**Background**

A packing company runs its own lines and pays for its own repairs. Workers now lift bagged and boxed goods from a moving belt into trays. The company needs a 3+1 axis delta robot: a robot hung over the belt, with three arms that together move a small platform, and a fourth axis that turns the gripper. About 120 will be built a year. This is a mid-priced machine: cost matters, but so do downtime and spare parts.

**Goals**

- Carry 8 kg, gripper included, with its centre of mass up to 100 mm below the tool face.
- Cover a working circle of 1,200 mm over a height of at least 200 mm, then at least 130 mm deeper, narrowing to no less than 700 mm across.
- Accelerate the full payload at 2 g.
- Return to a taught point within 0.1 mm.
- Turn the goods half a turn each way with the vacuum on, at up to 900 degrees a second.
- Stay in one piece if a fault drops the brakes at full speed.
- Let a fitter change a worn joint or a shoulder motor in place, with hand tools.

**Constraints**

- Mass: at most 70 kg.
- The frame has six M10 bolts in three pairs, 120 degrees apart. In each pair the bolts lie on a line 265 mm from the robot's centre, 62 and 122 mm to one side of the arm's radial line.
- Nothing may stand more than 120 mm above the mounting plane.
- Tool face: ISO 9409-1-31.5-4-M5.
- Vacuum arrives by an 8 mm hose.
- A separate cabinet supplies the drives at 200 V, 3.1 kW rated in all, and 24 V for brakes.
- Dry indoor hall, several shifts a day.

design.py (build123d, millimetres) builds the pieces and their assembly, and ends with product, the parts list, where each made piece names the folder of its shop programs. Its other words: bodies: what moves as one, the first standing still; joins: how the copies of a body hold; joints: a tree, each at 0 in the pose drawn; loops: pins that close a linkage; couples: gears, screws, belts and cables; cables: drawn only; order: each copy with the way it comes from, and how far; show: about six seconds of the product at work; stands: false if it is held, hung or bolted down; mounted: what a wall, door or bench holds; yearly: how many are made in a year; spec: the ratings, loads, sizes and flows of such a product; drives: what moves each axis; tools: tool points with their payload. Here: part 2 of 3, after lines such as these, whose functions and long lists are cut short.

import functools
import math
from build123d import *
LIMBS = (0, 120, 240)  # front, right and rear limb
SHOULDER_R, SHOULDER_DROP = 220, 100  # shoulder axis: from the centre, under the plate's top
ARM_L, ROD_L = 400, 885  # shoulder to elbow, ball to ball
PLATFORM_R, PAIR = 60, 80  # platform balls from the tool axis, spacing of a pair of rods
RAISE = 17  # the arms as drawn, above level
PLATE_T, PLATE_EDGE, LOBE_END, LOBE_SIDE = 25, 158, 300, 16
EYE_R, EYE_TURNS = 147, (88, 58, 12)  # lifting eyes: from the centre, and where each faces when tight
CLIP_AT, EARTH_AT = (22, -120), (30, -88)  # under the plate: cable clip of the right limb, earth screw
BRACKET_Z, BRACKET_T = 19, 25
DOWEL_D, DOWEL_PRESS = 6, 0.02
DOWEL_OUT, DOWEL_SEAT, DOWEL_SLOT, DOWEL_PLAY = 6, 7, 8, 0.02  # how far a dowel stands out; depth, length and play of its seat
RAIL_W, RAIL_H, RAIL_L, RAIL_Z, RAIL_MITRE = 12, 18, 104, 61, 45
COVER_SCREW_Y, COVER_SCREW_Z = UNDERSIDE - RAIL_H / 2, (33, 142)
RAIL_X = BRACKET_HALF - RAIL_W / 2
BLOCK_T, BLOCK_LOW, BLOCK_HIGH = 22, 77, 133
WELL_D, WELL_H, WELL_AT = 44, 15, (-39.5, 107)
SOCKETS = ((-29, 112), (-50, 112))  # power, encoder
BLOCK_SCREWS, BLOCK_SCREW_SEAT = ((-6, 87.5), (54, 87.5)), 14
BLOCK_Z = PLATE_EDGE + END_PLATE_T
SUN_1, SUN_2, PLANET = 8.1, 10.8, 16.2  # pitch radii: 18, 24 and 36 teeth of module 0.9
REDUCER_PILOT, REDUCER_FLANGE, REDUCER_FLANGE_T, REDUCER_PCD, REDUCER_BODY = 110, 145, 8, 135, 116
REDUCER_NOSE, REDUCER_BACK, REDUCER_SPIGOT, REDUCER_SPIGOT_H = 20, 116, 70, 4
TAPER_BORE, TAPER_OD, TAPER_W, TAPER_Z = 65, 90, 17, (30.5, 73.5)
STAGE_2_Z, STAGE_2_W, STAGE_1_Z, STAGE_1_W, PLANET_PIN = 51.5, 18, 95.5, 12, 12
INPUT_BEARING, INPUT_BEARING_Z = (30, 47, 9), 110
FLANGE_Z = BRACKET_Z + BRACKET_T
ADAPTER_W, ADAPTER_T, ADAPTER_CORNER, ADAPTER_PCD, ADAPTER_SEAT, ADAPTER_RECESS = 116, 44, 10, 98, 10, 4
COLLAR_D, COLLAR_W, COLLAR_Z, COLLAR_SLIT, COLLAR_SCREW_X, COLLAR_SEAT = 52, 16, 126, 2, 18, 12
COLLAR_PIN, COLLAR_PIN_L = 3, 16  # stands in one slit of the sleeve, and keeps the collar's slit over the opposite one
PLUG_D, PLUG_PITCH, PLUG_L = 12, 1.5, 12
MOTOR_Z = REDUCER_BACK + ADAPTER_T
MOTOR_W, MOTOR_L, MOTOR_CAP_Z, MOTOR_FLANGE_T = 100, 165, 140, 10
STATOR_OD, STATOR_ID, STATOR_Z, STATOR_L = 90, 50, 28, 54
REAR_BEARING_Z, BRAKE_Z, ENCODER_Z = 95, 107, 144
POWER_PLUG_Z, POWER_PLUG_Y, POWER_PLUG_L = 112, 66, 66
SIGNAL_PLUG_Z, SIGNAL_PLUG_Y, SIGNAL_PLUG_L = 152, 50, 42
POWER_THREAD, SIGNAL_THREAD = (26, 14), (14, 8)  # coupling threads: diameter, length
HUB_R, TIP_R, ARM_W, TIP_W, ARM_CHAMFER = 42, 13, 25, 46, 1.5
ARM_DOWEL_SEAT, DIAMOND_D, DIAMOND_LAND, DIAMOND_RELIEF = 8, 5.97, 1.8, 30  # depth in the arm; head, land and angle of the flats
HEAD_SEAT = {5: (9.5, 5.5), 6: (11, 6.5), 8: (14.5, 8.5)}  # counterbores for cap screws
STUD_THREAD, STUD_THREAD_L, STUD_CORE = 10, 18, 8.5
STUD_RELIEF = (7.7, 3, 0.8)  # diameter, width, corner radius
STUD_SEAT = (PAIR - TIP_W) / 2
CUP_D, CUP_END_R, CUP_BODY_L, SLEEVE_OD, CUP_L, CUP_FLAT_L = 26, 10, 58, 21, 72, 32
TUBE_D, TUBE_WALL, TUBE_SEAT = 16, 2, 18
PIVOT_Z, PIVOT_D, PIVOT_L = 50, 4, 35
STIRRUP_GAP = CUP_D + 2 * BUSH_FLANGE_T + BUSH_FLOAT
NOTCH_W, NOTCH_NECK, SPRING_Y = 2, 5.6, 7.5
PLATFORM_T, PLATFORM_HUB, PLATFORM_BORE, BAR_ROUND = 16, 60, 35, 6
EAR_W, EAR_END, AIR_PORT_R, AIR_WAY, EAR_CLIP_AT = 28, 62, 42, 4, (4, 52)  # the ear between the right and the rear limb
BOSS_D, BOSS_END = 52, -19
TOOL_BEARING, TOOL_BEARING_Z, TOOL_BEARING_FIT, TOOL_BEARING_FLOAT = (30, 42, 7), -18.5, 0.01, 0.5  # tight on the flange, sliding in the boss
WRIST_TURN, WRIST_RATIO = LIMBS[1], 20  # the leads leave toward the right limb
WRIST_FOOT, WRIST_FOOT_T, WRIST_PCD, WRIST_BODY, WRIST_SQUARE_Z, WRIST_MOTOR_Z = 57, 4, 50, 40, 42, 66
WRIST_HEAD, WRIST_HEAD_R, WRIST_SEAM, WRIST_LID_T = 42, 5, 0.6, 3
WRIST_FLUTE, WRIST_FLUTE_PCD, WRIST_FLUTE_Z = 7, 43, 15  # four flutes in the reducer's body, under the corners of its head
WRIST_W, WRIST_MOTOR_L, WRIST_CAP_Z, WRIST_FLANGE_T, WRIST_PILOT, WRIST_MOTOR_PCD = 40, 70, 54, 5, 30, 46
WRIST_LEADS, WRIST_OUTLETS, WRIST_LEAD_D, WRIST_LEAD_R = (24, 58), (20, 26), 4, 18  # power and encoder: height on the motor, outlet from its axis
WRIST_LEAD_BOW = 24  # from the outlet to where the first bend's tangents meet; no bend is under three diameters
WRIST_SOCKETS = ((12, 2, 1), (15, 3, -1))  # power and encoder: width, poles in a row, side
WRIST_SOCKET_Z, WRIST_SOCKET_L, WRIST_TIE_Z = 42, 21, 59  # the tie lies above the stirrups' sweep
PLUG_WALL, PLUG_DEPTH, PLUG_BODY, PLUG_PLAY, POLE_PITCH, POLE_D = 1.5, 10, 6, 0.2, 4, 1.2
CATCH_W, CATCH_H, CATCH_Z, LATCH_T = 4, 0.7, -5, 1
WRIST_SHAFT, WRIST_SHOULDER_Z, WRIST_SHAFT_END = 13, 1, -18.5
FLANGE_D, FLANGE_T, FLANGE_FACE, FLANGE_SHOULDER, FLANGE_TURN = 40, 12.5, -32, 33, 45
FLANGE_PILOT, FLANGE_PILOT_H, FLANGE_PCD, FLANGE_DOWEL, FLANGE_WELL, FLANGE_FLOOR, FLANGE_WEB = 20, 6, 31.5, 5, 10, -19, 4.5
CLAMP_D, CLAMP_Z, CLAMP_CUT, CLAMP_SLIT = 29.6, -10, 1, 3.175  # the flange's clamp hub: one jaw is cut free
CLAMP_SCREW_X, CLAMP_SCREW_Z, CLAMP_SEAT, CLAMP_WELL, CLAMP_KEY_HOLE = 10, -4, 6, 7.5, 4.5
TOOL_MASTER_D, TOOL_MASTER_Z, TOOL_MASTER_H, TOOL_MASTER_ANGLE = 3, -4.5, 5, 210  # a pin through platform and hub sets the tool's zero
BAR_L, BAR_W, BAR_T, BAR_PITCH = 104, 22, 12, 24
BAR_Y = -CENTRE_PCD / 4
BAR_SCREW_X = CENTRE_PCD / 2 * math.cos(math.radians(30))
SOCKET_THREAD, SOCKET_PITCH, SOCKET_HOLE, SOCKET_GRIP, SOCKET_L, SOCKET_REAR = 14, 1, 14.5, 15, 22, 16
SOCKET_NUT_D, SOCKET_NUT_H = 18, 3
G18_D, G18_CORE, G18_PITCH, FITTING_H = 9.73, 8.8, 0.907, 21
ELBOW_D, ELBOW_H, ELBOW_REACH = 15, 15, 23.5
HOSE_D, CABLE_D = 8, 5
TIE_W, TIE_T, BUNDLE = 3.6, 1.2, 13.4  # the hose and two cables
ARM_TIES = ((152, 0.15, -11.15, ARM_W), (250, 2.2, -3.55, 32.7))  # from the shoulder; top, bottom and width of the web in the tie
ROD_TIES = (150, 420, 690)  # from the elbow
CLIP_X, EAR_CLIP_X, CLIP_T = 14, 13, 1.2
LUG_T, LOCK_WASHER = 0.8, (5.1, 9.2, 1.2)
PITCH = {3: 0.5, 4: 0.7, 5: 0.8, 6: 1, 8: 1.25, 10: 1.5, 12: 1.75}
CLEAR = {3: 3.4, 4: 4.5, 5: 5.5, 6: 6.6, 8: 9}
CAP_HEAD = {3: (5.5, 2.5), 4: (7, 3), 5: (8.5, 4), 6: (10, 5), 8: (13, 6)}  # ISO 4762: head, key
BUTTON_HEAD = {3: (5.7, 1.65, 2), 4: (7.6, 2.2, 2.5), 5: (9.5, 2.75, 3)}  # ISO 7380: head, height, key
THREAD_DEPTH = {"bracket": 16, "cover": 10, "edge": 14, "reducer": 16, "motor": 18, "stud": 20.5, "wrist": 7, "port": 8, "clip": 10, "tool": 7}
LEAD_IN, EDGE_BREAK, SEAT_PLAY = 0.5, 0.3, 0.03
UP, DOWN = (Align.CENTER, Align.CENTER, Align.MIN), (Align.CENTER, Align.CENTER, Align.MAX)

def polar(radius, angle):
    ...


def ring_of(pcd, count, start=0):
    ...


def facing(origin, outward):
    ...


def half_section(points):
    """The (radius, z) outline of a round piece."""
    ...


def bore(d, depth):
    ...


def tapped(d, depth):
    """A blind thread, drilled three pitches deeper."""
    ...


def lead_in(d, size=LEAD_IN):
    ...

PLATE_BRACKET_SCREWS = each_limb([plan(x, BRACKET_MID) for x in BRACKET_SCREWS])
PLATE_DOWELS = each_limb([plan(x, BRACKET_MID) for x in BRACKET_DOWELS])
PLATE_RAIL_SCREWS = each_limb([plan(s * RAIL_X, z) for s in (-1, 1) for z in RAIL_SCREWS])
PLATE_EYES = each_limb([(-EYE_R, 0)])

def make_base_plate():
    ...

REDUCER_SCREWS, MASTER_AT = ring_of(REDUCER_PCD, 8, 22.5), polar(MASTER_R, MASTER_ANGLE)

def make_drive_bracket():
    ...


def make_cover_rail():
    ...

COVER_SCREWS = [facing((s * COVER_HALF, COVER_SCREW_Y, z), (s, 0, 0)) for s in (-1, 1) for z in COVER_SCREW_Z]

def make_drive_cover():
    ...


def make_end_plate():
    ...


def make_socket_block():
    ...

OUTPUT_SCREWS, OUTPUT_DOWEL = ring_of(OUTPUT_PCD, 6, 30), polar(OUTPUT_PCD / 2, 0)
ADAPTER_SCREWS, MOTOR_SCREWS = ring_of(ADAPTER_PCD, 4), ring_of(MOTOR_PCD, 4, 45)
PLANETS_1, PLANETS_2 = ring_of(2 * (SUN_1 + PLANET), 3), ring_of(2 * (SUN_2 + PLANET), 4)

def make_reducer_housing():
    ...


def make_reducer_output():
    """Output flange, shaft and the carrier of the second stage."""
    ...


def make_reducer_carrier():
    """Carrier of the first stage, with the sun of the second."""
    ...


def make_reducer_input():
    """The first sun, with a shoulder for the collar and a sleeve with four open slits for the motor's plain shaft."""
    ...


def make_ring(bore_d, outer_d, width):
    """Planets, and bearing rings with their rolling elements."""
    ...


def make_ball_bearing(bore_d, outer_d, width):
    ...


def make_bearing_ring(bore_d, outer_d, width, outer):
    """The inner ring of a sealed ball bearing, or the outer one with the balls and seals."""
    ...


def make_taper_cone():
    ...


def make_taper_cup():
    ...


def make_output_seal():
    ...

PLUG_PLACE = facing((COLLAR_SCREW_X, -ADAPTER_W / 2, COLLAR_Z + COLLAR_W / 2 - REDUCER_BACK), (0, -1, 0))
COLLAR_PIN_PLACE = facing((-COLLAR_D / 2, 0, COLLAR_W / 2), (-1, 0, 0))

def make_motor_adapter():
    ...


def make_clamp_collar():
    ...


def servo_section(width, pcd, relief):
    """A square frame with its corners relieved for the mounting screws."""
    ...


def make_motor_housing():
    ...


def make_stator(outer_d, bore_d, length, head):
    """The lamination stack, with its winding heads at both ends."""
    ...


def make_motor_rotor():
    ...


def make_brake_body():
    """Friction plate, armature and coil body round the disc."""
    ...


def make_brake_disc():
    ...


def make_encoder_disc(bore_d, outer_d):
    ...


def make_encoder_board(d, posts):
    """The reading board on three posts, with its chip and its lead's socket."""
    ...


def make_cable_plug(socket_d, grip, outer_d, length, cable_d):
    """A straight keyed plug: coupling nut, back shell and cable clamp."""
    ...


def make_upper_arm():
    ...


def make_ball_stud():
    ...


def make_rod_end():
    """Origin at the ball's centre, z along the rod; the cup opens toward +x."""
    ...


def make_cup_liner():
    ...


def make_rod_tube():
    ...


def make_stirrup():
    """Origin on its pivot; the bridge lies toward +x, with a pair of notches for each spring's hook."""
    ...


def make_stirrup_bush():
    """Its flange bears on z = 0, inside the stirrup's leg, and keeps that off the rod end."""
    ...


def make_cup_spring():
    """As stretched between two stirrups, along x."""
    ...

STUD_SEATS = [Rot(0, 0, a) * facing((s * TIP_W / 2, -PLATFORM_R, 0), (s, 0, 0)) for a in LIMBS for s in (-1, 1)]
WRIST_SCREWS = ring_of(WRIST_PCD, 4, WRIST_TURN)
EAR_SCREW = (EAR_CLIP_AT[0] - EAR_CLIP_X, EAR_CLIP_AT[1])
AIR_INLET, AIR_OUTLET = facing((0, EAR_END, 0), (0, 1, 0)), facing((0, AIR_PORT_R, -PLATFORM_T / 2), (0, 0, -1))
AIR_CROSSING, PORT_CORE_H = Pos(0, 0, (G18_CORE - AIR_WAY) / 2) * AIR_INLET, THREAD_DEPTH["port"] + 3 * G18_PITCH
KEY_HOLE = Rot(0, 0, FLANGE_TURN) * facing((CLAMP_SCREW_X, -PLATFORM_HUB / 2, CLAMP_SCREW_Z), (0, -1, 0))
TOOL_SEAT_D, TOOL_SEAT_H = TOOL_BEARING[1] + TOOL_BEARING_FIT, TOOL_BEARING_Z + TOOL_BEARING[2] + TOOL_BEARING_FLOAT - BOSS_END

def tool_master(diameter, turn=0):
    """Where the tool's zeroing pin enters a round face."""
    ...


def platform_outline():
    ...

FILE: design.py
def make_platform():
    with BuildPart() as platform:
        extrude(platform_outline(), PLATFORM_T / 2, both=True)
        fillet([e for e in platform.edges() if abs(e.length - TIP_W) < 1e-3], BAR_ROUND)
        Cylinder(BOSS_D / 2, -BOSS_END, align=DOWN)
        with Locations((0, 0, PLATFORM_T / 2)):
            bore(PLATFORM_BORE + SEAT_PLAY, PLATFORM_T / 2 - BOSS_END)
            lead_in(PLATFORM_BORE + SEAT_PLAY)
            with Locations(WRIST_SCREWS):
                tapped(3, THREAD_DEPTH["wrist"])
            with Locations(EAR_SCREW):
                bore(4, PLATFORM_T)
        with Locations(facing((0, 0, BOSS_END), (0, 0, -1))):
            bore(TOOL_SEAT_D, TOOL_SEAT_H)
            lead_in(TOOL_SEAT_D)
        with Locations(AIR_INLET, AIR_OUTLET):
            bore(G18_D, THREAD_DEPTH["port"])
            bore(G18_CORE, PORT_CORE_H)
        for place, d, depth in ((AIR_CROSSING, AIR_WAY, EAR_END - AIR_PORT_R), (KEY_HOLE, CLAMP_KEY_HOLE, PLATFORM_HUB / 2), (tool_master(PLATFORM_HUB), TOOL_MASTER_D, PLATFORM_HUB / 2)):
            with Locations(place):
                bore(d, depth)
        with Locations(STUD_SEATS):
            bore(STUD_THREAD, THREAD_DEPTH["stud"])
            bore(STUD_CORE, TIP_W)
    return platform.part


WRIST_MOTOR_SCREWS = ring_of(WRIST_MOTOR_PCD, 4, 45)
WRIST_BEARINGS, WRIST_BEARING_TOP, WRIST_STAGE_Z = (8.5, 18.5), 25.5, (28, 39)
HUB_SCREW_X, HUB_SCREW_Z, HUB_SCREW_SEAT = 7, 58, 3
WRIST_ACCESS, WRIST_ACCESS_D = facing((HUB_SCREW_X, WRIST_HEAD / 2, HUB_SCREW_Z), (0, 1, 0)), 8  # the hub screw's head passes the thread's core


def make_wrist_reducer_housing():
    seat = PLATFORM_T / 2
    with BuildPart() as housing:
        with Locations((0, 0, seat)):
            Cylinder(PLATFORM_BORE / 2, 5.5, align=DOWN)
            Cylinder(WRIST_FOOT / 2, WRIST_FOOT_T, align=UP)
            Cylinder(WRIST_BODY / 2, WRIST_SQUARE_Z, align=UP)
        with Locations([(*p, WRIST_SQUARE_Z) for p in ring_of(WRIST_FLUTE_PCD, 4, 45)]):
            bore(WRIST_FLUTE, WRIST_SQUARE_Z - WRIST_FLUTE_Z)
        with BuildSketch(Plane.XY.offset(WRIST_SQUARE_Z)):
            RectangleRounded(WRIST_HEAD, WRIST_HEAD, WRIST_HEAD_R)
        extrude(amount=WRIST_MOTOR_Z - WRIST_SQUARE_Z)
        revolve(half_section([(0, 0), (8, 0), (8, seat - 1), (12, seat - 1), (12, WRIST_BEARINGS[0]), (14, WRIST_BEARINGS[0]), (14, WRIST_BEARING_TOP),
                              (12, WRIST_BEARING_TOP), (12, WRIST_STAGE_Z[0] - 1), (16, WRIST_STAGE_Z[0] - 1), (16, WRIST_MOTOR_Z - 4),
                              (WRIST_PILOT / 2, WRIST_MOTOR_Z - 4), (WRIST_PILOT / 2, WRIST_MOTOR_Z), (0, WRIST_MOTOR_Z)]), Axis.Z, mode=Mode.SUBTRACT)
        with Locations([(*p, seat + WRIST_FOOT_T) for p in ring_of(WRIST_PCD, 4)]):
            bore(CLEAR[3], WRIST_FOOT_T)
        with Locations([(*p, WRIST_MOTOR_Z) for p in WRIST_MOTOR_SCREWS]):
            bore(4, 10)
        with Locations(WRIST_ACCESS):
            bore(WRIST_ACCESS_D, 10)
    return housing.part


def make_wrist_reducer_output():
    r, low, top = WRIST_SHAFT / 2 - 0.005, WRIST_BEARINGS[0], WRIST_BEARING_TOP
    with BuildPart() as output:
        revolve(half_section([(0, WRIST_SHAFT_END), (r - LEAD_IN, WRIST_SHAFT_END), (r, WRIST_SHAFT_END + LEAD_IN), (r, WRIST_SHOULDER_Z), (7.5, WRIST_SHOULDER_Z),
                              (7.5, low - 1), (9, low - 1), (9, low), (7.5, low),  # circlip
                              (7.5, top), (9, top), (9, WRIST_STAGE_Z[0]), (15.9, WRIST_STAGE_Z[0]), (15.9, WRIST_STAGE_Z[1]), (3.05, WRIST_STAGE_Z[1]),
                              (3.05, WRIST_STAGE_Z[1] - 8), (0, WRIST_STAGE_Z[1] - 8)]), Axis.Z)
        with Locations(facing((0, 0, WRIST_SHAFT_END), (0, 0, -1))):
            bore(4, 12)
    return output.part


def make_wrist_reducer_input():
    """Sun and clamping hub."""
    z = WRIST_STAGE_Z[1]
    with BuildPart() as sun:
        revolve(half_section([(0, z - 7.5), (3, z - 7.5), (3, z + 0.5), (12, z + 0.5), (12, WRIST_MOTOR_Z - 4), (4, WRIST_MOTOR_Z - 4), (4, z + 1.5), (0, z + 1.5)]), Axis.Z)
        with Locations((0, 0, z + 1.5)):
            Box(WRIST_W, 1, WRIST_W, align=(Align.MIN, Align.CENTER, Align.MIN), mode=Mode.SUBTRACT)
        with Locations(WRIST_ACCESS):
            bore(6, WRIST_HEAD / 2 - HUB_SCREW_SEAT)
            bore(CLEAR[3], WRIST_HEAD / 2)
            bore(3, WRIST_W)
    return sun.part


def make_wrist_motor_housing():
    """Its two leads leave toward -y."""
    half = WRIST_W / 2
    with BuildPart() as housing:
        with BuildSketch():
            RectangleRounded(WRIST_W, WRIST_W, 3)
            with Locations(WRIST_MOTOR_SCREWS):
                Circle(CLEAR[4] / 2, mode=Mode.SUBTRACT)
        extrude(amount=WRIST_FLANGE_T)
        extrude(servo_section(WRIST_W, WRIST_MOTOR_PCD, 4), WRIST_MOTOR_L)
        with Locations((0, 0, WRIST_CAP_Z), (0, 0, WRIST_MOTOR_L - WRIST_LID_T)):  # the seams of the encoder's cap and of its lid
            Box(WRIST_W, WRIST_W, WRIST_SEAM, mode=Mode.SUBTRACT)
            Cylinder(WRIST_MOTOR_PCD / 2 - 4.2, WRIST_SEAM)
        Cylinder(WRIST_PILOT / 2, 2.5, align=DOWN)
        with Locations((0, -half, WRIST_LEADS[1] - 5)):  # the encoder's cable outlet
            Box(16, 2 * (WRIST_OUTLETS[1] - half), 24)
        for z in WRIST_LEADS:
            with Locations(facing((0, -WRIST_W, z), (0, -1, 0))):
                bore(WRIST_LEAD_D, WRIST_W - WRIST_LEAD_R)
        revolve(half_section([(0, -2.5), (4.5, -2.5), (4.5, 0), (11, 0), (11, 7), (17, 7), (17, WRIST_CAP_Z - 8), (8, WRIST_CAP_Z - 8), (8, WRIST_CAP_Z - 2),
                              (5, WRIST_CAP_Z - 2), (5, WRIST_CAP_Z), (17, WRIST_CAP_Z), (17, WRIST_MOTOR_L - 2), (0, WRIST_MOTOR_L - 2)]), Axis.Z, mode=Mode.SUBTRACT)
    return housing.part


SOCKET_MOUTHS = [Location(Plane((side * width / 2, -(WRIST_HEAD + width) / 2, WRIST_SOCKET_Z), x_dir=(side, 0, 0), z_dir=(0, 0, -1))) for width, _, side in WRIST_SOCKETS]


def plug_section(width, poles, play):
    """A plug's nose: its cut corner keys it, and its poles enter only its own socket."""
    with BuildSketch() as section:
        Rectangle(width - 2 * PLUG_WALL - play, width - 2 * PLUG_WALL - play)
        chamfer(section.vertices().sort_by(lambda v: v.X + v.Y)[0], PLUG_WALL)
        with GridLocations(POLE_PITCH, POLE_PITCH, poles, poles):
            Circle((POLE_D + play / 2) / 2, mode=Mode.SUBTRACT)
    return section.sketch


def make_wrist_lead(k):
    """The motor's power (0) or encoder (1) lead as it is dressed, with its socket."""
    (width, poles, _), mouth, z = WRIST_SOCKETS[k], SOCKET_MOUTHS[k], WRIST_MOTOR_Z + WRIST_LEADS[k]
    root, outlet, back = Vector(0, -WRIST_LEAD_R, z), Vector(0, -WRIST_OUTLETS[k], z), mouth.position + Vector(0, 0, WRIST_SOCKET_L)
    corner = outlet - Vector(0, WRIST_LEAD_BOW, 0)
    rise = ((back - corner).length ** 2 - WRIST_LEAD_BOW ** 2) / (2 * (z - back.Z + WRIST_LEAD_BOW))
    knee = corner + (back + Vector(0, 0, rise) - corner).normalized() * WRIST_LEAD_BOW
    with BuildPart() as socket:
        Box(width, width, WRIST_SOCKET_L, align=DOWN)
        extrude(plug_section(width, poles, 0), -PLUG_DEPTH, mode=Mode.SUBTRACT)
        with BuildSketch(Plane.XZ):
            Polygon((width / 2, CATCH_Z), (width / 2 + CATCH_H, CATCH_Z), (width / 2 + CATCH_H, CATCH_Z + 1), (width / 2, CATCH_Z + 3), align=None)
        extrude(amount=CATCH_W / 2, both=True)
    with BuildPart() as lead:
        with BuildLine():
            Line(root, outlet)
            bow = TangentArc(outlet, knee, tangent=(0, -1, 0))
            TangentArc(knee, back, tangent=bow % 1)
        with BuildSketch(Plane(root, z_dir=(0, -1, 0))):
            Circle(WRIST_LEAD_D / 2)
        sweep()
        add(mouth * socket.part)
    return lead.part


def make_wrist_motor_rotor():
    with BuildPart() as rotor:
        revolve(half_section([(0, -25), (4, -25), (4, 7), (5.5, 7), (5.5, 12), (8.7, 12), (8.7, 41), (5, 41), (5, WRIST_CAP_Z - 7), (4, WRIST_CAP_Z - 7),
                              (4, WRIST_CAP_Z + 1), (3, WRIST_CAP_Z + 1), (3, WRIST_CAP_Z + 7), (0, WRIST_CAP_Z + 7)]), Axis.Z)
    return rotor.part


def make_wrist_plug(k):
    """Origin at its socket's mouth; the latch hooks behind the socket's catch."""
    width, poles, _ = WRIST_SOCKETS[k]
    hook, arm, grip = width / 2 + PLUG_PLAY / 2, width / 2 + CATCH_H + PLUG_PLAY, CATCH_Z - PLUG_PLAY / 4
    with BuildPart() as plug:
        extrude(plug_section(width, poles, PLUG_PLAY), PLUG_PLAY - PLUG_DEPTH)
        Box(width, width, PLUG_BODY, align=UP)
        with BuildSketch(Plane.XZ):
            Polygon((width / 2, PLUG_BODY), (width / 2, PLUG_BODY - 2), (arm, PLUG_BODY - 2), (arm, grip), (hook, grip), (hook, grip - 0.5), (arm, grip - 2),
                    (arm + LATCH_T, grip - 2), (arm + LATCH_T, PLUG_BODY), align=None)
        extrude(amount=CATCH_W / 2, both=True)
    return plug.part


def make_wrist_tie():
    """Round the reducer's head and both sockets."""
    with BuildSketch() as held:
        RectangleRounded(WRIST_HEAD, WRIST_HEAD, WRIST_HEAD_R)
        for (width, _, _), mouth in zip(WRIST_SOCKETS, SOCKET_MOUTHS):
            with Locations((mouth.position.X, mouth.position.Y)):
                Rectangle(width, width)
        make_hull()
    with BuildPart() as tie:
        with BuildSketch():
            add(held.sketch)
            offset(amount=TIE_T)
            with Locations((WRIST_HEAD / 2, 0)):
                Rectangle(4, 5, align=(Align.MIN, Align.CENTER))
            add(held.sketch, mode=Mode.SUBTRACT)
        extrude(amount=TIE_W / 2, both=True)
    return tie.part


FLANGE_SCREWS, FLANGE_DOWEL_AT, FLANGE_DOWEL_H = ring_of(FLANGE_PCD, 4), polar(FLANGE_PCD / 2, -FLANGE_TURN), 8
JOURNAL_D = TOOL_BEARING[0] + TOOL_BEARING_FIT


def make_tool_flange():
    """Its hub is clamped on the reducer's plain shaft; the centre screw draws it to the shaft's shoulder, and keeps it from dropping."""
    back, top, bore_r, journal, pilot = FLANGE_FACE + FLANGE_T, WRIST_SHOULDER_Z, WRIST_SHAFT / 2, CLAMP_Z - CLAMP_CUT, FLANGE_FACE + FLANGE_PILOT_H
    with BuildPart() as flange:
        revolve(half_section([
            (FLANGE_PILOT / 2 + LEAD_IN, FLANGE_FACE), (FLANGE_D / 2 - LEAD_IN, FLANGE_FACE), (FLANGE_D / 2, FLANGE_FACE + LEAD_IN), (FLANGE_D / 2, back),
            (FLANGE_SHOULDER / 2, back), (FLANGE_SHOULDER / 2, TOOL_BEARING_Z), (JOURNAL_D / 2, TOOL_BEARING_Z), (JOURNAL_D / 2, journal - LEAD_IN), (CLAMP_D / 2, journal),
            (CLAMP_D / 2, top - LEAD_IN), (CLAMP_D / 2 - LEAD_IN, top), (bore_r + 0.3, top), (bore_r, top - 0.3), (bore_r, FLANGE_FLOOR),
            (CLEAR[4] / 2, FLANGE_FLOOR), (CLEAR[4] / 2, FLANGE_FLOOR - FLANGE_WEB), (FLANGE_WELL / 2, FLANGE_FLOOR - FLANGE_WEB), (FLANGE_WELL / 2, pilot),
            (FLANGE_PILOT / 2, pilot), (FLANGE_PILOT / 2, FLANGE_FACE + LEAD_IN)]), Axis.Z)
        with Locations((0, 0, journal)):
            Box(FLANGE_D, CLAMP_SLIT, top - journal, align=(Align.MIN, Align.CENTER, Align.MIN), mode=Mode.SUBTRACT)
            Box(FLANGE_D, FLANGE_D, CLAMP_CUT, align=(Align.CENTER, Align.MAX, Align.MIN), mode=Mode.SUBTRACT)
        with Locations(facing((CLAMP_SCREW_X, -CLAMP_D / 2, CLAMP_SCREW_Z), (0, -1, 0))):
            bore(CLAMP_WELL, CLAMP_D / 2 - CLAMP_SEAT)
            bore(CLEAR[4], CLAMP_D / 2)
            bore(4, CLAMP_D)
        with Locations(tool_master(CLAMP_D, FLANGE_TURN)):
            bore(TOOL_MASTER_D, TOOL_MASTER_H)
        with Locations([facing((*p, FLANGE_FACE), (0, 0, -1)) for p in FLANGE_SCREWS]):
            tapped(5, THREAD_DEPTH["tool"])
        with Locations(facing((*FLANGE_DOWEL_AT, FLANGE_FACE), (0, 0, -1))):
            bore(FLANGE_DOWEL, FLANGE_DOWEL_H)
            bore(FLANGE_DOWEL - 0.2, FLANGE_DOWEL_H + 1)
    return flange.part


# ================================================================ harness
BAR_HOLES = ((-BAR_SCREW_X, CLEAR[4]), (-BAR_PITCH, G18_D), (0, SOCKET_HOLE), (BAR_PITCH, SOCKET_HOLE), (BAR_SCREW_X, CLEAR[4]))


def make_harness_bar():
    with BuildPart() as bar:
        Box(BAR_L, BAR_W, BAR_T, align=DOWN)
        for x, d in BAR_HOLES:
            with Locations((x, 0)):
                bore(d, BAR_T)
    return bar.part


def make_panel_socket():
    """Fitted from behind with its lead on: the flange bears on z = 0 and the plug comes from +z."""
    r = SOCKET_THREAD / 2
    with BuildPart() as socket:
        revolve(half_section([(0, SOCKET_L - 8), (5, SOCKET_L - 8), (5, SOCKET_L), (r - 0.7, SOCKET_L), (r - 0.7, SOCKET_GRIP), (r, SOCKET_GRIP), (r, -3), (6, -3),
                              (6, -SOCKET_REAR), (0, -SOCKET_REAR)]), Axis.Z)
        with BuildSketch():
            RegularPolygon(8.5, 6, major_radius=False, rotation=30)
        extrude(amount=-3)
        with Locations((0, 4.8, SOCKET_L)):  # key
            Box(1.5, 2, 8, align=DOWN)
    return socket.part


def make_socket_nut():
    with BuildPart() as nut:
        Cylinder(SOCKET_NUT_D / 2, SOCKET_NUT_H, align=UP)
        Hole(SOCKET_THREAD / 2)
        with Locations((0, 0, SOCKET_NUT_H)):  # slots for the tube key
            Box(SOCKET_NUT_D, 2, 1, align=DOWN, mode=Mode.SUBTRACT)
    return nut.part


def make_earth_lug():
    with BuildPart() as lug:
        with BuildSketch():
            Circle(5)
            Rectangle(10, 3.4, align=(Align.MIN, Align.CENTER))
            Circle(2.65, mode=Mode.SUBTRACT)
        extrude(amount=LUG_T)
        with Locations(facing((9, 0, 2), (1, 0, 0))):
            Cylinder(2, 5, align=UP)
    return lug.part


def make_air_fitting():
    with BuildPart() as fitting:
        revolve(half_section([(3, -6), (G18_D / 2 - 0.5, -6), (G18_D / 2, -5.5), (G18_D / 2, 0), (6.9, 0), (6.9, 18.5), (5, 18.5), (5, 19.6), (6, 19.6),
                              (6, FITTING_H), (4.1, FITTING_H), (4.1, 2.5), (3, 2.5)]), Axis.Z)
        with BuildSketch():
            RegularPolygon(7, 6, major_radius=False)
            Circle(5, mode=Mode.SUBTRACT)
        extrude(amount=5)
    return fitting.part


def make_air_elbow():
    """Its body swivels on the stud; the hose comes from +x."""
    r = ELBOW_D / 2
    with BuildPart() as elbow:
        revolve(half_section([(0, -6), (G18_D / 2 - 0.5, -6), (G18_D / 2, -5.5), (G18_D / 2, 0), (6, 0), (6, 5), (r - 0.5, 5), (r - 0.5, ELBOW_H), (0, ELBOW_H)]), Axis.Z)
        with BuildSketch():
            RegularPolygon(6.5, 6, major_radius=False)
        extrude(amount=5)
        with Locations(facing((ELBOW_REACH, 0, ELBOW_H), (1, 0, 0))):
            Cylinder(6, 3, align=DOWN)  # release collar
            with Locations((0, 0, -2.5)):
                Cylinder(r, ELBOW_REACH - 2.5 + r, align=DOWN)
            fillet(elbow.edges(Select.LAST).filter_by(GeomType.CIRCLE).sort_by(Axis.X)[0], r - 3)
            bore(HOSE_D + 0.2, 18.5)
            bore(5.6, ELBOW_REACH)
        with Locations((0, 0, ELBOW_H)):
            bore(5.4, ELBOW_H + 6)
    return elbow.part


def make_cable_clip(bundle, screw_x, screw):
    """A nylon P-clip: the cables run along y, the screw stands at +x."""
    r = bundle / 2
    with BuildPart() as clip:
        with BuildSketch(Plane.XZ):
            with Locations((0, r + CLIP_T)):
                Circle(r + CLIP_T)
            Rectangle(screw_x + screw + 1, 2 * CLIP_T, align=Align.MIN)
            with Locations((0, r + CLIP_T)):
                Circle(r, mode=Mode.SUBTRACT)
        extrude(amount=screw + 1, both=True)
        with Locations((screw_x, 0)):
            Hole(screw / 2 + 0.2)
    return clip.part


TIE_X = (TUBE_D + BUNDLE) / 2


def make_rod_tie():
    with BuildPart() as tie:
        with BuildSketch():
            for grow, mode in ((TIE_T, Mode.ADD), (0, Mode.SUBTRACT)):
                Circle(TUBE_D / 2 + grow, mode=mode)
                with Locations((TIE_X / 2, 0)):
                    SlotCenterToCenter(TIE_X, BUNDLE + 2 * grow, mode=mode)
            with Locations((TIE_X, BUNDLE / 2)):
                Rectangle(5, 4, align=(Align.CENTER, Align.MIN))
        extrude(amount=TIE_W / 2, both=True)
    return tie.part


def make_arm_tie(top, bottom, width):
    """Through a lightening hole, round the web under it, and round the cables on the outer flank; origin in the middle of the web."""
    with BuildPart() as tie:
        with BuildSketch(Plane.YZ):
            for grow, mode in ((TIE_T, Mode.ADD), (0, Mode.SUBTRACT)):
                Rectangle(top - bottom + 2 * grow, width + 2 * grow, mode=mode)
                with Locations((0, -(width + BUNDLE) / 2)):
                    Circle(BUNDLE / 2 + grow, mode=mode)
                    Rectangle(top - bottom + 2 * grow, BUNDLE / 2 + 1, align=(Align.CENTER, Align.MIN), mode=mode)
        extrude(amount=TIE_W / 2, both=True)
    return tie.part


# ================================================================ standard parts
def key_socket(across, top, depth):
    with BuildSketch(Plane.XY.offset(top)) as socket:
        RegularPolygon(across / 2, 6, major_radius=False)
    extrude(socket.sketch, -depth, mode=Mode.SUBTRACT)


@functools.cache
def make_cap_screw(d, length):
    head, key = CAP_HEAD[d]
    with BuildPart() as screw:
        revolve(half_section([(0, -length), (0.4 * d, -length), (d / 2, 0.1 * d - length), (d / 2, 0), (head / 2, 0), (head / 2, 0.9 * d), (head / 2 - 0.1 * d, d), (0, d)]), Axis.Z)
        key_socket(key, d, 0.55 * d)
    return screw.part


@functools.cache
def make_button_screw(d, length):
    head, height, key = BUTTON_HEAD[d]
    with BuildPart() as screw:
        revolve(half_section([(0, -length), (0.4 * d, -length), (d / 2, 0.1 * d - length), (d / 2, 0), (head / 2, 0), (head / 2, 0.15 * height),
                              (0.45 * head, 0.4 * height), (0.4 * d, height), (0, height)]), Axis.Z)
        key_socket(key, height, 0.6 * height)
    return screw.part


def make_set_screw(d, length):
    with BuildPart() as screw:
        Cylinder(d / 2, length, align=DOWN)
        chamfer(screw.edges().sort_by(Axis.Z)[0], d / 10)
        key_socket(d / 2, 0, length / 2)
    return screw.part


def make_dowel(d, length):
    with BuildPart() as dowel:
        Cylinder(d / 2, length, align=UP)
        chamfer(dowel.edges().filter_by(GeomType.CIRCLE), d / 10)
    return dowel.part


def make_diamond_pin():
    """The round shank lies under z = 0, the head above it, with its lands toward +y and -y."""
    r, head, land = DOWEL_D / 2, DIAMOND_D / 2, DIAMOND_LAND / 2
    tip = math.sqrt(head ** 2 - land ** 2) + land / math.tan(math.radians(DIAMOND_RELIEF))
    waist = tip * math.tan(math.radians(DIAMOND_RELIEF))
    with BuildPart() as pin:
        revolve(half_section([(0, -ARM_DOWEL_SEAT), (r - LEAD_IN, -ARM_DOWEL_SEAT), (r, LEAD_IN - ARM_DOWEL_SEAT), (r, 0), (head, 0),
                              (head, DOWEL_OUT - 2 * LEAD_IN), (head - LEAD_IN, DOWEL_OUT), (0, DOWEL_OUT)]), Axis.Z)
        with BuildSketch():
            Circle(DOWEL_D)
            Polygon((waist, 0), (0, tip), (-waist, 0), (0, -tip), align=None, mode=Mode.SUBTRACT)
        extrude(amount=DOWEL_OUT, mode=Mode.SUBTRACT)
    return pin.part


def make_screw_plug():
    with BuildPart() as plug:
        revolve(half_section([(0, -PLUG_L), (PLUG_D / 2 - 1, -PLUG_L), (PLUG_D / 2, 1 - PLUG_L), (PLUG_D / 2, 0), (8.5, 0), (8.5, 2.5), (8, 3), (0, 3)]), Axis.Z)
        key_socket(6, 3, 7)
    return plug.part


NUT_H, EYE_SHANK, EYE_OD, EYE_WIRE, EYE_Z = 10.8, 30, 54, 8.5, 33


def make_eye_nut():
    with BuildPart() as nut:
        with BuildSketch():
            RegularPolygon(9, 6, major_radius=False)
        extrude(amount=NUT_H)
        revolve(half_section([(6, 0), (9, 0), (11, 1.15), (11, NUT_H - 1.15), (9, NUT_H), (6, NUT_H)]), Axis.Z, mode=Mode.INTERSECT)
    return nut.part


def make_eye_bolt():
    with BuildPart() as eye:
        revolve(half_section([(0, -EYE_SHANK), (5, -EYE_SHANK), (6, 1 - EYE_SHANK), (6, 0), (13, 0), (13, 2), (10, 12), (0, 12)]), Axis.Z)
        with Locations((0, 0, EYE_Z)):
            Torus((EYE_OD - EYE_WIRE) / 2, EYE_WIRE / 2, rotation=(90, 0, 0))
    return eye.part


# ================================================================ where things stand
ELBOW_R, ELBOW_RISE = polar(ARM_L, RAISE)
ANKLE = Vector(0, -PLATFORM_R, -FLANGE_FACE)
ELBOW = Vector(0, -SHOULDER_R - ELBOW_R, ANKLE.Z + math.sqrt(ROD_L ** 2 - (SHOULDER_R + ELBOW_R - PLATFORM_R) ** 2))
TOP = ELBOW.Z - ELBOW_RISE + SHOULDER_DROP
ALONG = (ANKLE - ELBOW).normalized()
ENDS = ((ELBOW, ALONG), (ANKLE, -ALONG))

BASE = Pos(0, 0, TOP)
TURNS = [Rot(0, 0, a) for a in LIMBS]
DRIVES = [t * Location(Plane((0, -SHOULDER_R, TOP - SHOULDER_DROP), x_dir=(0, -1, 0), z_dir=(-1, 0, 0))) for t in TURNS]
ARMS = [d * Rot(0, 0, RAISE) for d in DRIVES]
MOTORS = [d * Pos(0, 0, MOTOR_Z) for d in DRIVES]
BLOCKS = [d * Pos(0, 0, BLOCK_Z) for d in DRIVES]
CUPS = [t * Location(Plane(ball + Vector(s * PAIR / 2, 0, 0), x_dir=(-s, 0, 0), z_dir=way)) for t in TURNS for s in (-1, 1) for ball, way in ENDS]
RODS = CUPS[::2]
LINKS = [t * Location(Plane(ball + way * PIVOT_Z, x_dir=(1, 0, 0), z_dir=way)) for t in TURNS for ball, way in ENDS]
PLATFORM = Pos(0, 0, ANKLE.Z)
WRIST = PLATFORM * Rot(0, 0, WRIST_TURN)

WRIST_MOTOR = WRIST * Pos(0, 0, WRIST_MOTOR_Z)
WRIST_PLUGS = [WRIST * mouth for mouth in SOCKET_MOUTHS]
TOOL = PLATFORM * Rot(0, 0, FLANGE_TURN)
EAR_CLIP = PLATFORM * Pos(*EAR_CLIP_AT, PLATFORM_T / 2) * Rot(0, 0, 180)
BUSHES = [facing((0, s * STIRRUP_GAP / 2, PIVOT_Z), (0, -s, 0)) for s in (-1, 1)]
BAR = BASE * Pos(0, BAR_Y, -PLATE_T)
FLIP, TO_X, TO_Y = Rot(180, 0, 0), Rot(0, 90, 0), Rot(-90, 0, 0)
PANELS = [*[(b * Pos(*p, BLOCK_T) * FLIP, BLOCK_T - WELL_H) for p in SOCKETS for b in BLOCKS], *[(BAR * Pos(x, 0, -BAR_T), BAR_T) for x in (0, BAR_PITCH)]]
POWER_SOCKETS, ENCODER_SOCKETS = [PANELS[k][0] for k in (0, 1, 2, 6)], [PANELS[k][0] for k in (3, 4, 5, 7)]
EARTH = BASE * Pos(*EARTH_AT, -PLATE_T) * FLIP * Rot(0, 0, 180)
# The wrist's cables and the hose follow the right limb, on its side away from the cover.
CLIP = TURNS[1] * BASE * Pos(*CLIP_AT, -PLATE_T) * FLIP
ARM_TIE_PLACES = [ARMS[1] * Pos(x, (top + bottom) / 2) for x, top, bottom, _ in ARM_TIES]
ROD_TIE_PLACES = [RODS[3] * Pos(0, 0, z) * Rot(0, 0, -155) for z in ROD_TIES]


def copies(piece, frames, *places):
    """One copy at each place in each frame."""
    return [frame * place * piece for frame in frames for place in places or [Location()]]


def at(points, z, turn=Location()):
    return [Pos(*p, z) * turn for p in points]


if __name__ == "__main__":
    assembly = Compound(children=[
        BASE * make_base_plate(),  # Base plate-1
        *copies(make_eye_bolt(), [BASE], *[Pos(*p, NUT_H) * Rot(0, 0, a) for p, a in zip(PLATE_EYES, EYE_TURNS)]),  # Eye bolt
        *copies(make_eye_nut(), [BASE], *[Pos(*p) * Rot(0, 0, a + 30) for p, a in zip(PLATE_EYES, LIMBS)]),  # Eye nut
        *copies(make_drive_bracket(), DRIVES, Pos(0, 0, BRACKET_Z)),  # Drive bracket
        *copies(make_dowel(DOWEL_D, 30), [BASE], *at(PLATE_DOWELS, -PLATE_T - DOWEL_OUT)),  # Bracket dowel
        *copies(make_cap_screw(8, 30), [BASE], *at(PLATE_BRACKET_SCREWS, -HEAD_SEAT[8][1])),  # Bracket screw
        *copies(make_cover_rail(), DRIVES, Pos(-RAIL_X, COVER_SCREW_Y, RAIL_Z) * Rot(0, 0, 180), Pos(RAIL_X, COVER_SCREW_Y, RAIL_Z)),  # Cover rail
        *copies(make_cap_screw(5, 30), [BASE], *at(PLATE_RAIL_SCREWS, -HEAD_SEAT[5][1])),  # Rail screw
        *copies(make_reducer_housing(), DRIVES),  # Reducer housing
        *copies(make_reducer_output(), ARMS),  # Reducer output
        *copies(make_output_seal(), DRIVES, Pos(0, 0, REDUCER_NOSE)),  # Reducer seal
        *copies(make_taper_cone(), DRIVES, Pos(0, 0, TAPER_Z[0]), Pos(0, 0, TAPER_Z[1] + TAPER_W) * FLIP),  # Output bearing cone
        *copies(make_taper_cup(), DRIVES, Pos(0, 0, TAPER_Z[0]), Pos(0, 0, TAPER_Z[1] + TAPER_W) * FLIP),  # Output bearing cup
        *copies(make_ring(PLANET_PIN, 2 * PLANET, STAGE_2_W), ARMS, *at(PLANETS_2, STAGE_2_Z)),  # Second planet
        *copies(make_reducer_carrier(), DRIVES),  # Reducer carrier
        *copies(make_ring(PLANET_PIN, 2 * PLANET, STAGE_1_W), DRIVES, *at(PLANETS_1, STAGE_1_Z)),  # First planet
        *copies(make_reducer_input(), DRIVES),  # Reducer input
        *copies(make_ball_bearing(*INPUT_BEARING), DRIVES, Pos(0, 0, INPUT_BEARING_Z)),  # Input bearing
        *copies(make_cap_screw(5, 20), DRIVES, *at(REDUCER_SCREWS, FLANGE_Z + REDUCER_FLANGE_T)),  # Reducer screw
        *copies(make_clamp_collar(), DRIVES, Pos(0, 0, COLLAR_Z)),  # Clamp collar
        *copies(make_cap_screw(6, 25), DRIVES, facing((COLLAR_SCREW_X, -COLLAR_SEAT, COLLAR_Z + COLLAR_W / 2), (0, -1, 0))),  # Collar screw
        *copies(make_dowel(COLLAR_PIN, COLLAR_PIN_L), DRIVES, Pos(0, 0, COLLAR_Z) * COLLAR_PIN_PLACE * FLIP),  # Collar pin
        *copies(make_motor_adapter(), DRIVES, Pos(0, 0, REDUCER_BACK)),  # Motor adapter
        *copies(make_cap_screw(6, 20), DRIVES, *at(ADAPTER_SCREWS, REDUCER_BACK + ADAPTER_SEAT)),  # Adapter screw
        *copies(make_screw_plug(), DRIVES, Pos(0, 0, REDUCER_BACK) * PLUG_PLACE),  # Access plug
        *copies(make_motor_housing(), MOTORS),  # Motor housing
        *copies(make_stator(STATOR_OD, STATOR_ID, STATOR_L, 10), MOTORS, Pos(0, 0, STATOR_Z)),  # Motor stator
        *copies(make_motor_rotor(), MOTORS),  # Motor rotor
        *copies(make_ball_bearing(20, 47, 14), MOTORS, Pos(0, 0, 1)),  # Motor front bearing
        *copies(make_ball_bearing(15, 35, 11), MOTORS, Pos(0, 0, REAR_BEARING_Z)),  # Motor rear bearing
        *copies(make_brake_body(), MOTORS, Pos(0, 0, BRAKE_Z)),  # Brake body
        *copies(make_brake_disc(), MOTORS, Pos(0, 0, BRAKE_Z)),  # Brake disc
        *copies(make_encoder_disc(9, 34), MOTORS, Pos(0, 0, ENCODER_Z)),  # Encoder disc
        *copies(make_encoder_board(50, 11), MOTORS, Pos(0, 0, MOTOR_CAP_Z + 1)),  # Encoder board
        *copies(make_cap_screw(8, 25), MOTORS, *at(MOTOR_SCREWS, MOTOR_FLANGE_T)),  # Motor screw
        *copies(make_cable_plug(*POWER_THREAD, 33, POWER_PLUG_L, 8), MOTORS, Pos(0, POWER_PLUG_Y, POWER_PLUG_Z) * TO_Y),  # Power plug
        *copies(make_cable_plug(*SIGNAL_THREAD, 18, SIGNAL_PLUG_L, 6), MOTORS, Pos(0, SIGNAL_PLUG_Y, SIGNAL_PLUG_Z) * TO_Y),  # Encoder plug
        *copies(make_end_plate(), DRIVES, Pos(0, 0, PLATE_EDGE)),  # End plate
        *copies(make_socket_block(), BLOCKS),  # Socket block
        *copies(make_cap_screw(5, 25), BLOCKS, *at(BLOCK_SCREWS, BLOCK_SCREW_SEAT)),  # Block screw
        *copies(make_panel_socket(), POWER_SOCKETS),  # Power socket
        *copies(make_panel_socket(), ENCODER_SOCKETS),  # Encoder socket
        *copies(make_socket_nut(), [place * Pos(0, 0, wall) for place, wall in PANELS]),  # Socket nut
        *copies(make_drive_cover(), DRIVES),  # Drive cover
        *copies(make_button_screw(5, 10), DRIVES, *COVER_SCREWS),  # Cover screw
        *copies(make_upper_arm(), ARMS),  # Upper arm
        *copies(make_diamond_pin(), ARMS, Pos(*OUTPUT_DOWEL, ARM_W / 2)),  # Hub dowel
        *copies(make_cap_screw(8, 30), ARMS, *at(OUTPUT_SCREWS, HEAD_SEAT[8][1] - ARM_W / 2, FLIP)),  # Hub screw
        *copies(make_ball_stud(), CUPS, TO_X),  # Ball stud
        *copies(make_rod_tube(), RODS, Pos(0, 0, CUP_L - TUBE_SEAT)),  # Rod tube
        *copies(make_rod_end(), CUPS),  # Rod end
        *copies(make_cup_liner(), CUPS, TO_X),  # Cup liner
        *copies(make_stirrup(), CUPS, Pos(0, 0, PIVOT_Z)),  # Stirrup
        *copies(make_stirrup_bush(), CUPS, *BUSHES),  # Stirrup bush
        *copies(make_dowel(PIVOT_D, PIVOT_L), CUPS, Pos(0, -PIVOT_L / 2, PIVOT_Z) * TO_Y),  # Stirrup pin
        *copies(make_cup_spring(), LINKS, Pos(0, -SPRING_Y), Pos(0, SPRING_Y)),  # Cup spring
        PLATFORM * make_platform(),  # Platform-1
        WRIST * make_wrist_reducer_housing(),  # Wrist reducer housing-1
        WRIST * make_wrist_reducer_output(),  # Wrist reducer output-1
        WRIST * make_wrist_reducer_input(),  # Wrist reducer input-1
        *copies(make_ball_bearing(15, 28, 7), [WRIST], *[Pos(0, 0, z) for z in WRIST_BEARINGS]),  # Wrist output bearing
        *copies(make_cap_screw(3, 10), [PLATFORM], *at(WRIST_SCREWS, PLATFORM_T / 2 + WRIST_FOOT_T)),  # Wrist reducer screw
        WRIST_MOTOR * make_wrist_motor_housing(),  # Wrist motor housing-1
        WRIST_MOTOR * Pos(0, 0, 12) * make_stator(34, 18, 29, 4),  # Wrist motor stator-1
        WRIST_MOTOR * make_wrist_motor_rotor(),  # Wrist motor rotor-1
        WRIST_MOTOR * make_ball_bearing(8, 22, 7),  # Wrist motor front bearing-1
        WRIST_MOTOR * Pos(0, 0, WRIST_CAP_Z - 7) * make_ball_bearing(8, 16, 5),  # Wrist motor rear bearing-1
        WRIST_MOTOR * Pos(0, 0, WRIST_CAP_Z + 1) * make_encoder_disc(6, 20),  # Wrist encoder disc-1
        WRIST_MOTOR * Pos(0, 0, WRIST_CAP_Z) * make_encoder_board(31, 8),  # Wrist encoder board-1
        *copies(make_cap_screw(4, 12), [WRIST_MOTOR], *at(WRIST_MOTOR_SCREWS, WRIST_FLANGE_T)),  # Wrist motor screw
        WRIST * facing((HUB_SCREW_X, HUB_SCREW_SEAT, HUB_SCREW_Z), (0, 1, 0)) * make_cap_screw(3, 10),  # Wrist hub screw-1
        WRIST * WRIST_ACCESS * make_set_screw(WRIST_ACCESS_D, 6),  # Wrist access plug-1
        WRIST * make_wrist_lead(0),  # Wrist motor lead-1
        WRIST * make_wrist_lead(1),  # Wrist encoder lead-1
        WRIST_PLUGS[0] * make_wrist_plug(0),  # Wrist plug-1
        WRIST_PLUGS[1] * make_wrist_plug(1),  # Wrist encoder plug-1
        WRIST * Pos(0, 0, WRIST_TIE_Z) * make_wrist_tie(),  # Wrist tie-1
        EAR_CLIP * make_cable_clip(2 * CABLE_D, EAR_CLIP_X, 4),  # Wrist clip-1
        EAR_CLIP * Pos(EAR_CLIP_X, 0, 2 * CLIP_T) * make_button_screw(4, 12),  # Wrist clip screw-1
        TOOL * make_tool_flange(),  # Tool flange-1
        TOOL * Pos(0, 0, TOOL_BEARING_Z) * make_bearing_ring(*TOOL_BEARING, outer=False),  # Tool bearing inner ring-1
        TOOL * Pos(0, 0, TOOL_BEARING_Z) * make_bearing_ring(*TOOL_BEARING, outer=True),  # Tool bearing outer ring-1
        TOOL * facing((CLAMP_SCREW_X, -CLAMP_SEAT, CLAMP_SCREW_Z), (0, -1, 0)) * make_cap_screw(4, 16),  # Flange clamp screw-1
        TOOL * Pos(0, 0, FLANGE_FLOOR - FLANGE_WEB) * FLIP * make_button_screw(4, 12),  # Flange screw-1
        BAR * make_harness_bar(),  # Harness bar-1
        *copies(make_cap_screw(4, 20), [BAR], *at([(-BAR_SCREW_X, 0), (BAR_SCREW_X, 0)], -BAR_T, FLIP)),  # Bar screw
        *copies(make_air_fitting(), [BAR * Pos(-BAR_PITCH, 0, -BAR_T) * FLIP, PLATFORM * AIR_INLET]),  # Air fitting
        PLATFORM * Pos(AIR_OUTLET.position) * Rot(0, 0, 90) * FLIP * make_air_elbow(),  # Air elbow-1
        EARTH * make_earth_lug(),  # Earth lug-1
        EARTH * Pos(0, 0, LUG_T) * make_ring(*LOCK_WASHER),  # Earth washer-1
        EARTH * Pos(0, 0, LUG_T + LOCK_WASHER[2]) * make_cap_screw(5, 10),  # Earth screw-1
        CLIP * make_cable_clip(BUNDLE, CLIP_X, 5),  # Cable clip-1
        CLIP * Pos(CLIP_X, 0, 2 * CLIP_T) * make_button_screw(5, 10),  # Clip screw-1
        ARM_TIE_PLACES[0] * make_arm_tie(*ARM_TIES[0][1:]),  # Shoulder tie-1
        ARM_TIE_PLACES[1] * make_arm_tie(*ARM_TIES[1][1:]),  # Elbow tie-1
        *copies(make_rod_tie(), ROD_TIE_PLACES),  # Rod tie
    ])


# ================================================================ product
def named(piece, k=0, each=1):
    """The names of the k-th set of copies of a piece."""
    return [f"{piece}-{k * each + i + 1}" for i in range(each)]


def sets(k, **counts):
    return [name for piece, each in counts.items() for name in named(piece.replace("_", " "), k, each)]


def point(frame, *p):
    return [round(v, 4) for v in (frame * Pos(*p)).position]


def heading(frame, *d):
    return [round(v, 6) for v in ((frame * Pos(*d)).position - frame.position).normalized()]


def via(body, frame, p, d):
    return [body, point(frame, *p), heading(frame, *d)]


def made(name, material, finish, **more):
    return {name: {"folder": name.lower().replace(" ", "_"), "material": material, "finish": finish, **more}}


def unit(bought, parts):
    return {name: {"bought": bought, "material": material, "finish": finish, "grams": grams, **({"threads": threads[0]} if threads else {})}
            for name, material, finish, grams, *threads in parts}


def thread(male, d, pitch, start, end):
    return {"male": male, "d": d, "pitch": pitch, "from": list(start), "to": list(end)}


def holes(d, points, z, depth):
    return [thread(False, d, PITCH[d], (*p, z), (*p, z + depth)) for p in points]


ALLOY, STRONG_ALLOY, STEEL, BRIGHT, GREY, BLACK = "aluminium 6061-T6", "aluminium 7075-T6", "steel", "bright steel", "#77787a paint", "black plastic"
SERVO = "AC servo motor 1 kW 200 V 6.6 A, 3.18 N m, 3000 rpm, 100 frame, plain shaft, 24 V brake 8 N m, 23-bit absolute encoder"
REDUCER = "planetary reducer 30:1, size 110, two stages, flange output, 3 arcmin"
WRIST_SERVO = "AC servo motor 100 W 200 V 1.1 A, 0.32 N m, 3000 rpm, 40 frame, 23-bit absolute encoder, leads with plugs"
WRIST_REDUCER = "planetary reducer 20:1, size 42, two stages, pilot 35, four holes on 50, plain shaft 13"
# Screws in metal, but for the earth screw, and the ball studs (at 20 N m) are set with medium threadlocker.
SCREWS = {"Reducer screw": "ISO4762 M5x20", "Collar screw": "ISO4762 M6x25", "Collar pin": "ISO2338 3x16", "Adapter screw": "ISO4762 M6x20",
          "Motor screw": "ISO4762 M8x25", "Block screw": "ISO4762 M5x25", "Wrist reducer screw": "ISO4762 M3x10", "Wrist motor screw": "ISO4762 M4x12",
          "Flange screw": "ISO7380 M4x12", "Flange clamp screw": "ISO4762 M4x16", "Wrist clip screw": "ISO7380 M4x12", "Bar screw": "ISO4762 M4x20",
          "Clip screw": "ISO7380 M5x10", "Earth screw": "ISO4762 M5x10", "Bracket dowel": "ISO2338 6x30",
          "Wrist hub screw": "ISO4762 M3x10", "Wrist access plug": "ISO4026 M8x6", "Eye nut": "ISO4032 M12"}
BRIGHT_SCREWS = {"Bracket screw": "ISO4762 M8x30", "Rail screw": "ISO4762 M5x30", "Hub screw": "ISO4762 M8x30"}
PORT_THREADS = [thread(True, G18_D, G18_PITCH, (0, 0, 0), (0, 0, -6))]
SOCKET_THREADS = [thread(True, SOCKET_THREAD, SOCKET_PITCH, (0, 0, 0), (0, 0, SOCKET_GRIP))]

pieces = {
    **made("Base plate", ALLOY, "#aab3b8 anodised aluminium", threads=holes(12, PLATE_EYES, 0, -PLATE_T)),
    **made("Drive bracket", ALLOY, "aluminium"),
    **made("Cover rail", ALLOY, "aluminium"),
    **made("Motor adapter", ALLOY, "aluminium"),
    **made("Clamp collar", "steel C45", "blackened steel"),
    **made("Drive cover", "PA6", "white paint"),
    **made("End plate", "aluminium 5052-H32", "#aab3b8 anodised aluminium"),
    **made("Socket block", "acetal (POM)", BLACK),
    **made("Upper arm", ALLOY, "#222224 anodised aluminium",
           threads=[thread(False, STUD_THREAD, PITCH[STUD_THREAD], (ARM_L, 0, s * TIP_W / 2), (ARM_L, 0, s * (TIP_W / 2 - THREAD_DEPTH["stud"]))) for s in (-1, 1)]),
    **made("Ball stud", "stainless steel 420", "stainless steel",
           threads=[thread(True, STUD_THREAD, PITCH[STUD_THREAD], (0, 0, STUD_SEAT + STUD_RELIEF[1]), (0, 0, STUD_SEAT + STUD_THREAD_L))]),
    **made("Rod end", STRONG_ALLOY, "#77787a anodised aluminium"),
    **made("Cup liner", "acetal (POM)", BLACK, flexible=True),
    **made("Stirrup", "stainless steel 304", "#77787a stainless steel"),
    **made("Platform", ALLOY, "#77787a anodised aluminium",
           threads=[thread(False, STUD_THREAD, PITCH[STUD_THREAD], point(seat, 0, 0, 0), point(seat, 0, 0, -THREAD_DEPTH["stud"])) for seat in STUD_SEATS]),
    **made("Tool flange", "stainless steel 303", "stainless steel"),
    **made("Harness bar", ALLOY, "aluminium"),
    **{name: {"bought": size} for name, size in SCREWS.items()},
    **{name: {"bought": size, "finish": "zinc steel"} for name, size in BRIGHT_SCREWS.items()},
    "Cover screw": {"bought": "ISO7380 M5x10", "finish": "blackened steel"},
    **unit(REDUCER, [
        ("Reducer housing", STEEL, BRIGHT, 3100, holes(6, ADAPTER_SCREWS, REDUCER_BACK, -14)),
        ("Reducer output", STEEL, BRIGHT, 1500, holes(8, OUTPUT_SCREWS, ARM_W / 2, 16)),
        ("Reducer seal", "rubber NBR", "black rubber", 40), ("Output bearing cone", STEEL, BRIGHT, 210), ("Output bearing cup", STEEL, BRIGHT, 105),
        ("Second planet", STEEL, BRIGHT, 95), ("Reducer carrier", STEEL, BRIGHT, 260), ("First planet", STEEL, BRIGHT, 65),
        ("Reducer input", STEEL, BRIGHT, 100), ("Input bearing", STEEL, BRIGHT, 45)]),
    **unit(SERVO, [
        ("Motor housing", "aluminium", "black paint", 1200, [
            thread(True, d, 1, (0, y, z), (0, y + grip, z)) for (d, grip), y, z in ((POWER_THREAD, POWER_PLUG_Y, POWER_PLUG_Z), (SIGNAL_THREAD, SIGNAL_PLUG_Y, SIGNAL_PLUG_Z))]),
        ("Motor stator", "laminated steel and copper", "copper", 1700), ("Motor rotor", STEEL, BRIGHT, 900),
        ("Motor front bearing", STEEL, BRIGHT, 105), ("Motor rear bearing", STEEL, BRIGHT, 45), ("Brake body", STEEL, "zinc steel", 650),
        ("Brake disc", STEEL, "blackened steel", 70), ("Encoder disc", "glass", "chrome", 6), ("Encoder board", "FR4", "green plastic", 10)]),
    **unit(WRIST_REDUCER, [
        ("Wrist reducer housing", "aluminium", GREY, 190, holes(4, WRIST_MOTOR_SCREWS, WRIST_MOTOR_Z, -10)
         + [thread(False, WRIST_ACCESS_D, PITCH[WRIST_ACCESS_D], point(WRIST_ACCESS, 0, 0, 0), point(WRIST_ACCESS, 0, 0, -6))]),
        ("Wrist reducer output", STEEL, BRIGHT, 130, holes(4, [(0, 0)], WRIST_SHAFT_END, 12)),
        ("Wrist reducer input", STEEL, BRIGHT, 25, [thread(False, 3, PITCH[3], (HUB_SCREW_X, -0.5, HUB_SCREW_Z), (HUB_SCREW_X, -8, HUB_SCREW_Z))]), ("Wrist output bearing", STEEL, BRIGHT, 16)]),
    **unit(WRIST_SERVO, [
        ("Wrist motor housing", "aluminium", GREY, 130), ("Wrist motor stator", "laminated steel and copper", "copper", 170), ("Wrist motor rotor", STEEL, BRIGHT, 70),
        ("Wrist motor front bearing", STEEL, BRIGHT, 12), ("Wrist motor rear bearing", STEEL, BRIGHT, 4),
        ("Wrist encoder disc", "glass", "chrome", 2), ("Wrist encoder board", "FR4", "green plastic", 3),
        ("Wrist motor lead", "PA6", "#77787a plastic", 4), ("Wrist encoder lead", "PA6", "#77787a plastic", 6)]),
    **unit("ball bearing 6806-2RS, 30 x 42 x 7, sealed, 2.9 kN", [("Tool bearing inner ring", "bearing steel", BRIGHT, 10), ("Tool bearing outer ring", "bearing steel", BRIGHT, 15)]),
    **unit("flanged plain bush 4 x 5.5 x 4, flange 9.5, plastic", [("Stirrup bush", "filled pa6 with solid lubricant", "#77787a plastic", 0.12)]),
    **unit("hardened dowel pin 4 m6 x 35, steel, ISO 8734", [("Stirrup pin", "hardened steel, 60 HRC", "ground steel", 3.45)]),
    **unit("diamond locating pin, shank 6 m6 x 8, head 5.97 x 6, hardened steel", [("Hub dowel", "hardened steel, 60 HRC", "ground steel", 2.7)]),
    **unit("lifting eye bolt M12 x 30, stainless A2, polished, 200 kg", [("Eye bolt", "stainless steel 304", "chrome", 130, [thread(True, 12, PITCH[12], (0, 0, 0), (0, 0, -EYE_SHANK))])]),
    **unit("screw plug DIN908 M12x1.5, steel, hexagon socket 6", [("Access plug", "mild steel S235", "zinc steel", 13, [thread(True, PLUG_D, PLUG_PITCH, (0, 0, 0), (0, 0, -PLUG_L))])]),
    **unit("slotted ring nut M14x1, 18 x 3, for panel sockets", [("Socket nut", "brass", "black paint", 2.4, [thread(False, SOCKET_THREAD, SOCKET_PITCH, (0, 0, 0), (0, 0, SOCKET_NUT_H))])]),
    **unit("crimp ring terminal M5, bare, 1.5-2.5 mm2", [("Earth lug", "copper", "tin", 0.8)]),
    **unit("spring lock washer M5, DIN 127 B, 5.1 x 9.2 x 1.2", [("Earth washer", "spring steel", "zinc steel", 0.4)]),
    **unit("straight servo power plug, size 20, 9 poles, 500 V, 23 A", [("Power plug", "aluminium", "dark grey paint", 95, [thread(False, POWER_THREAD[0], 1, (0, 0, 0), (0, 0, POWER_THREAD[1]))])]),
    **unit("straight encoder plug, 10 poles, 125 V, 3 A", [("Encoder plug", "PA6", BLACK, 18, [thread(False, SIGNAL_THREAD[0], 1, (0, 0, 0), (0, 0, SIGNAL_THREAD[1]))])]),
    **unit("servo power panel socket, size M15, 3 + PE + 2 poles, 630 V, 14 A, 28 A peak, push-pull, rear mounting, potted lead, earthed shell", [("Power socket", "zinc", BLACK, 18, SOCKET_THREADS)]),
    **unit("encoder panel socket, size M15, 12 poles, 63 V, 3.6 A, push-pull, rear mounting, potted lead", [("Encoder socket", "zinc", BLACK, 18, SOCKET_THREADS)]),
    **unit("power plug for a 40 frame servo's lead, 4 poles, keyed, latching, 250 V, 5 A", [("Wrist plug", "PA6", "#77787a plastic", 3)]),
    **unit("encoder plug for a 40 frame servo's lead, 9 poles, keyed, latching, 50 V, 1 A", [("Wrist encoder plug", "PA6", "#77787a plastic", 4)]),
    **unit("carbon fibre tube 16 x 12, 777 long, 120 GPa lengthwise", [("Rod tube", "carbon fibre", "#141414 plastic", 106)]),
    **unit("extension spring 1.4 x 9, 13 coils, free length 31 inside its hooks, 5.9 N/mm, stainless", [("Cup spring", "stainless spring steel 301", "#77787a stainless steel", 4.4)]),
    **unit("push-in pneumatic fitting G1/8, 8 mm tube, straight, 10 bar", [("Air fitting", "brass", "nickel", 17, PORT_THREADS)]),
    **unit("push-in elbow G1/8, 8 mm tube, swivelling, 10 bar", [("Air elbow", "brass", BLACK, 14, PORT_THREADS)]),
    "Wrist clip": {"bought": "nylon P-clip 10 mm, 10 wide, M4, black", "material": "PA6", "finish": BLACK, "grams": 0.9, "flexible": True},
    "Wrist tie": {"bought": "cable tie 3.6 x 250, nylon, 180 N", "material": "PA6", "finish": "#77787a plastic", "grams": 1.1, "flexible": True},
    "Cable clip": {"bought": "nylon P-clip 13 mm, 12 wide, M5, black", "material": "PA6", "finish": BLACK, "grams": 1.4, "flexible": True},
    **{name: {"bought": "cable tie 3.6 x 140, nylon, 180 N", "material": "PA6", "finish": BLACK, "grams": 0.7, "flexible": True} for name in ("Shoulder tie", "Elbow tie", "Rod tie")},
}

bodies, joints, loops, couples, drives, joins, cables, order = {"base": ["Base plate-1"]}, [], [], [], [], [], [], [{"put": ["Base plate-1"]}]


def put(names, frame, way, travel, steps=order, **more):
    steps.append({"put": names, "from": heading(frame, *way), "travel": travel, **more})


def put_each(names, frames, way, travel, steps=order):
    for name, frame in zip(names, frames):
        put([name], frame, way, travel, steps)
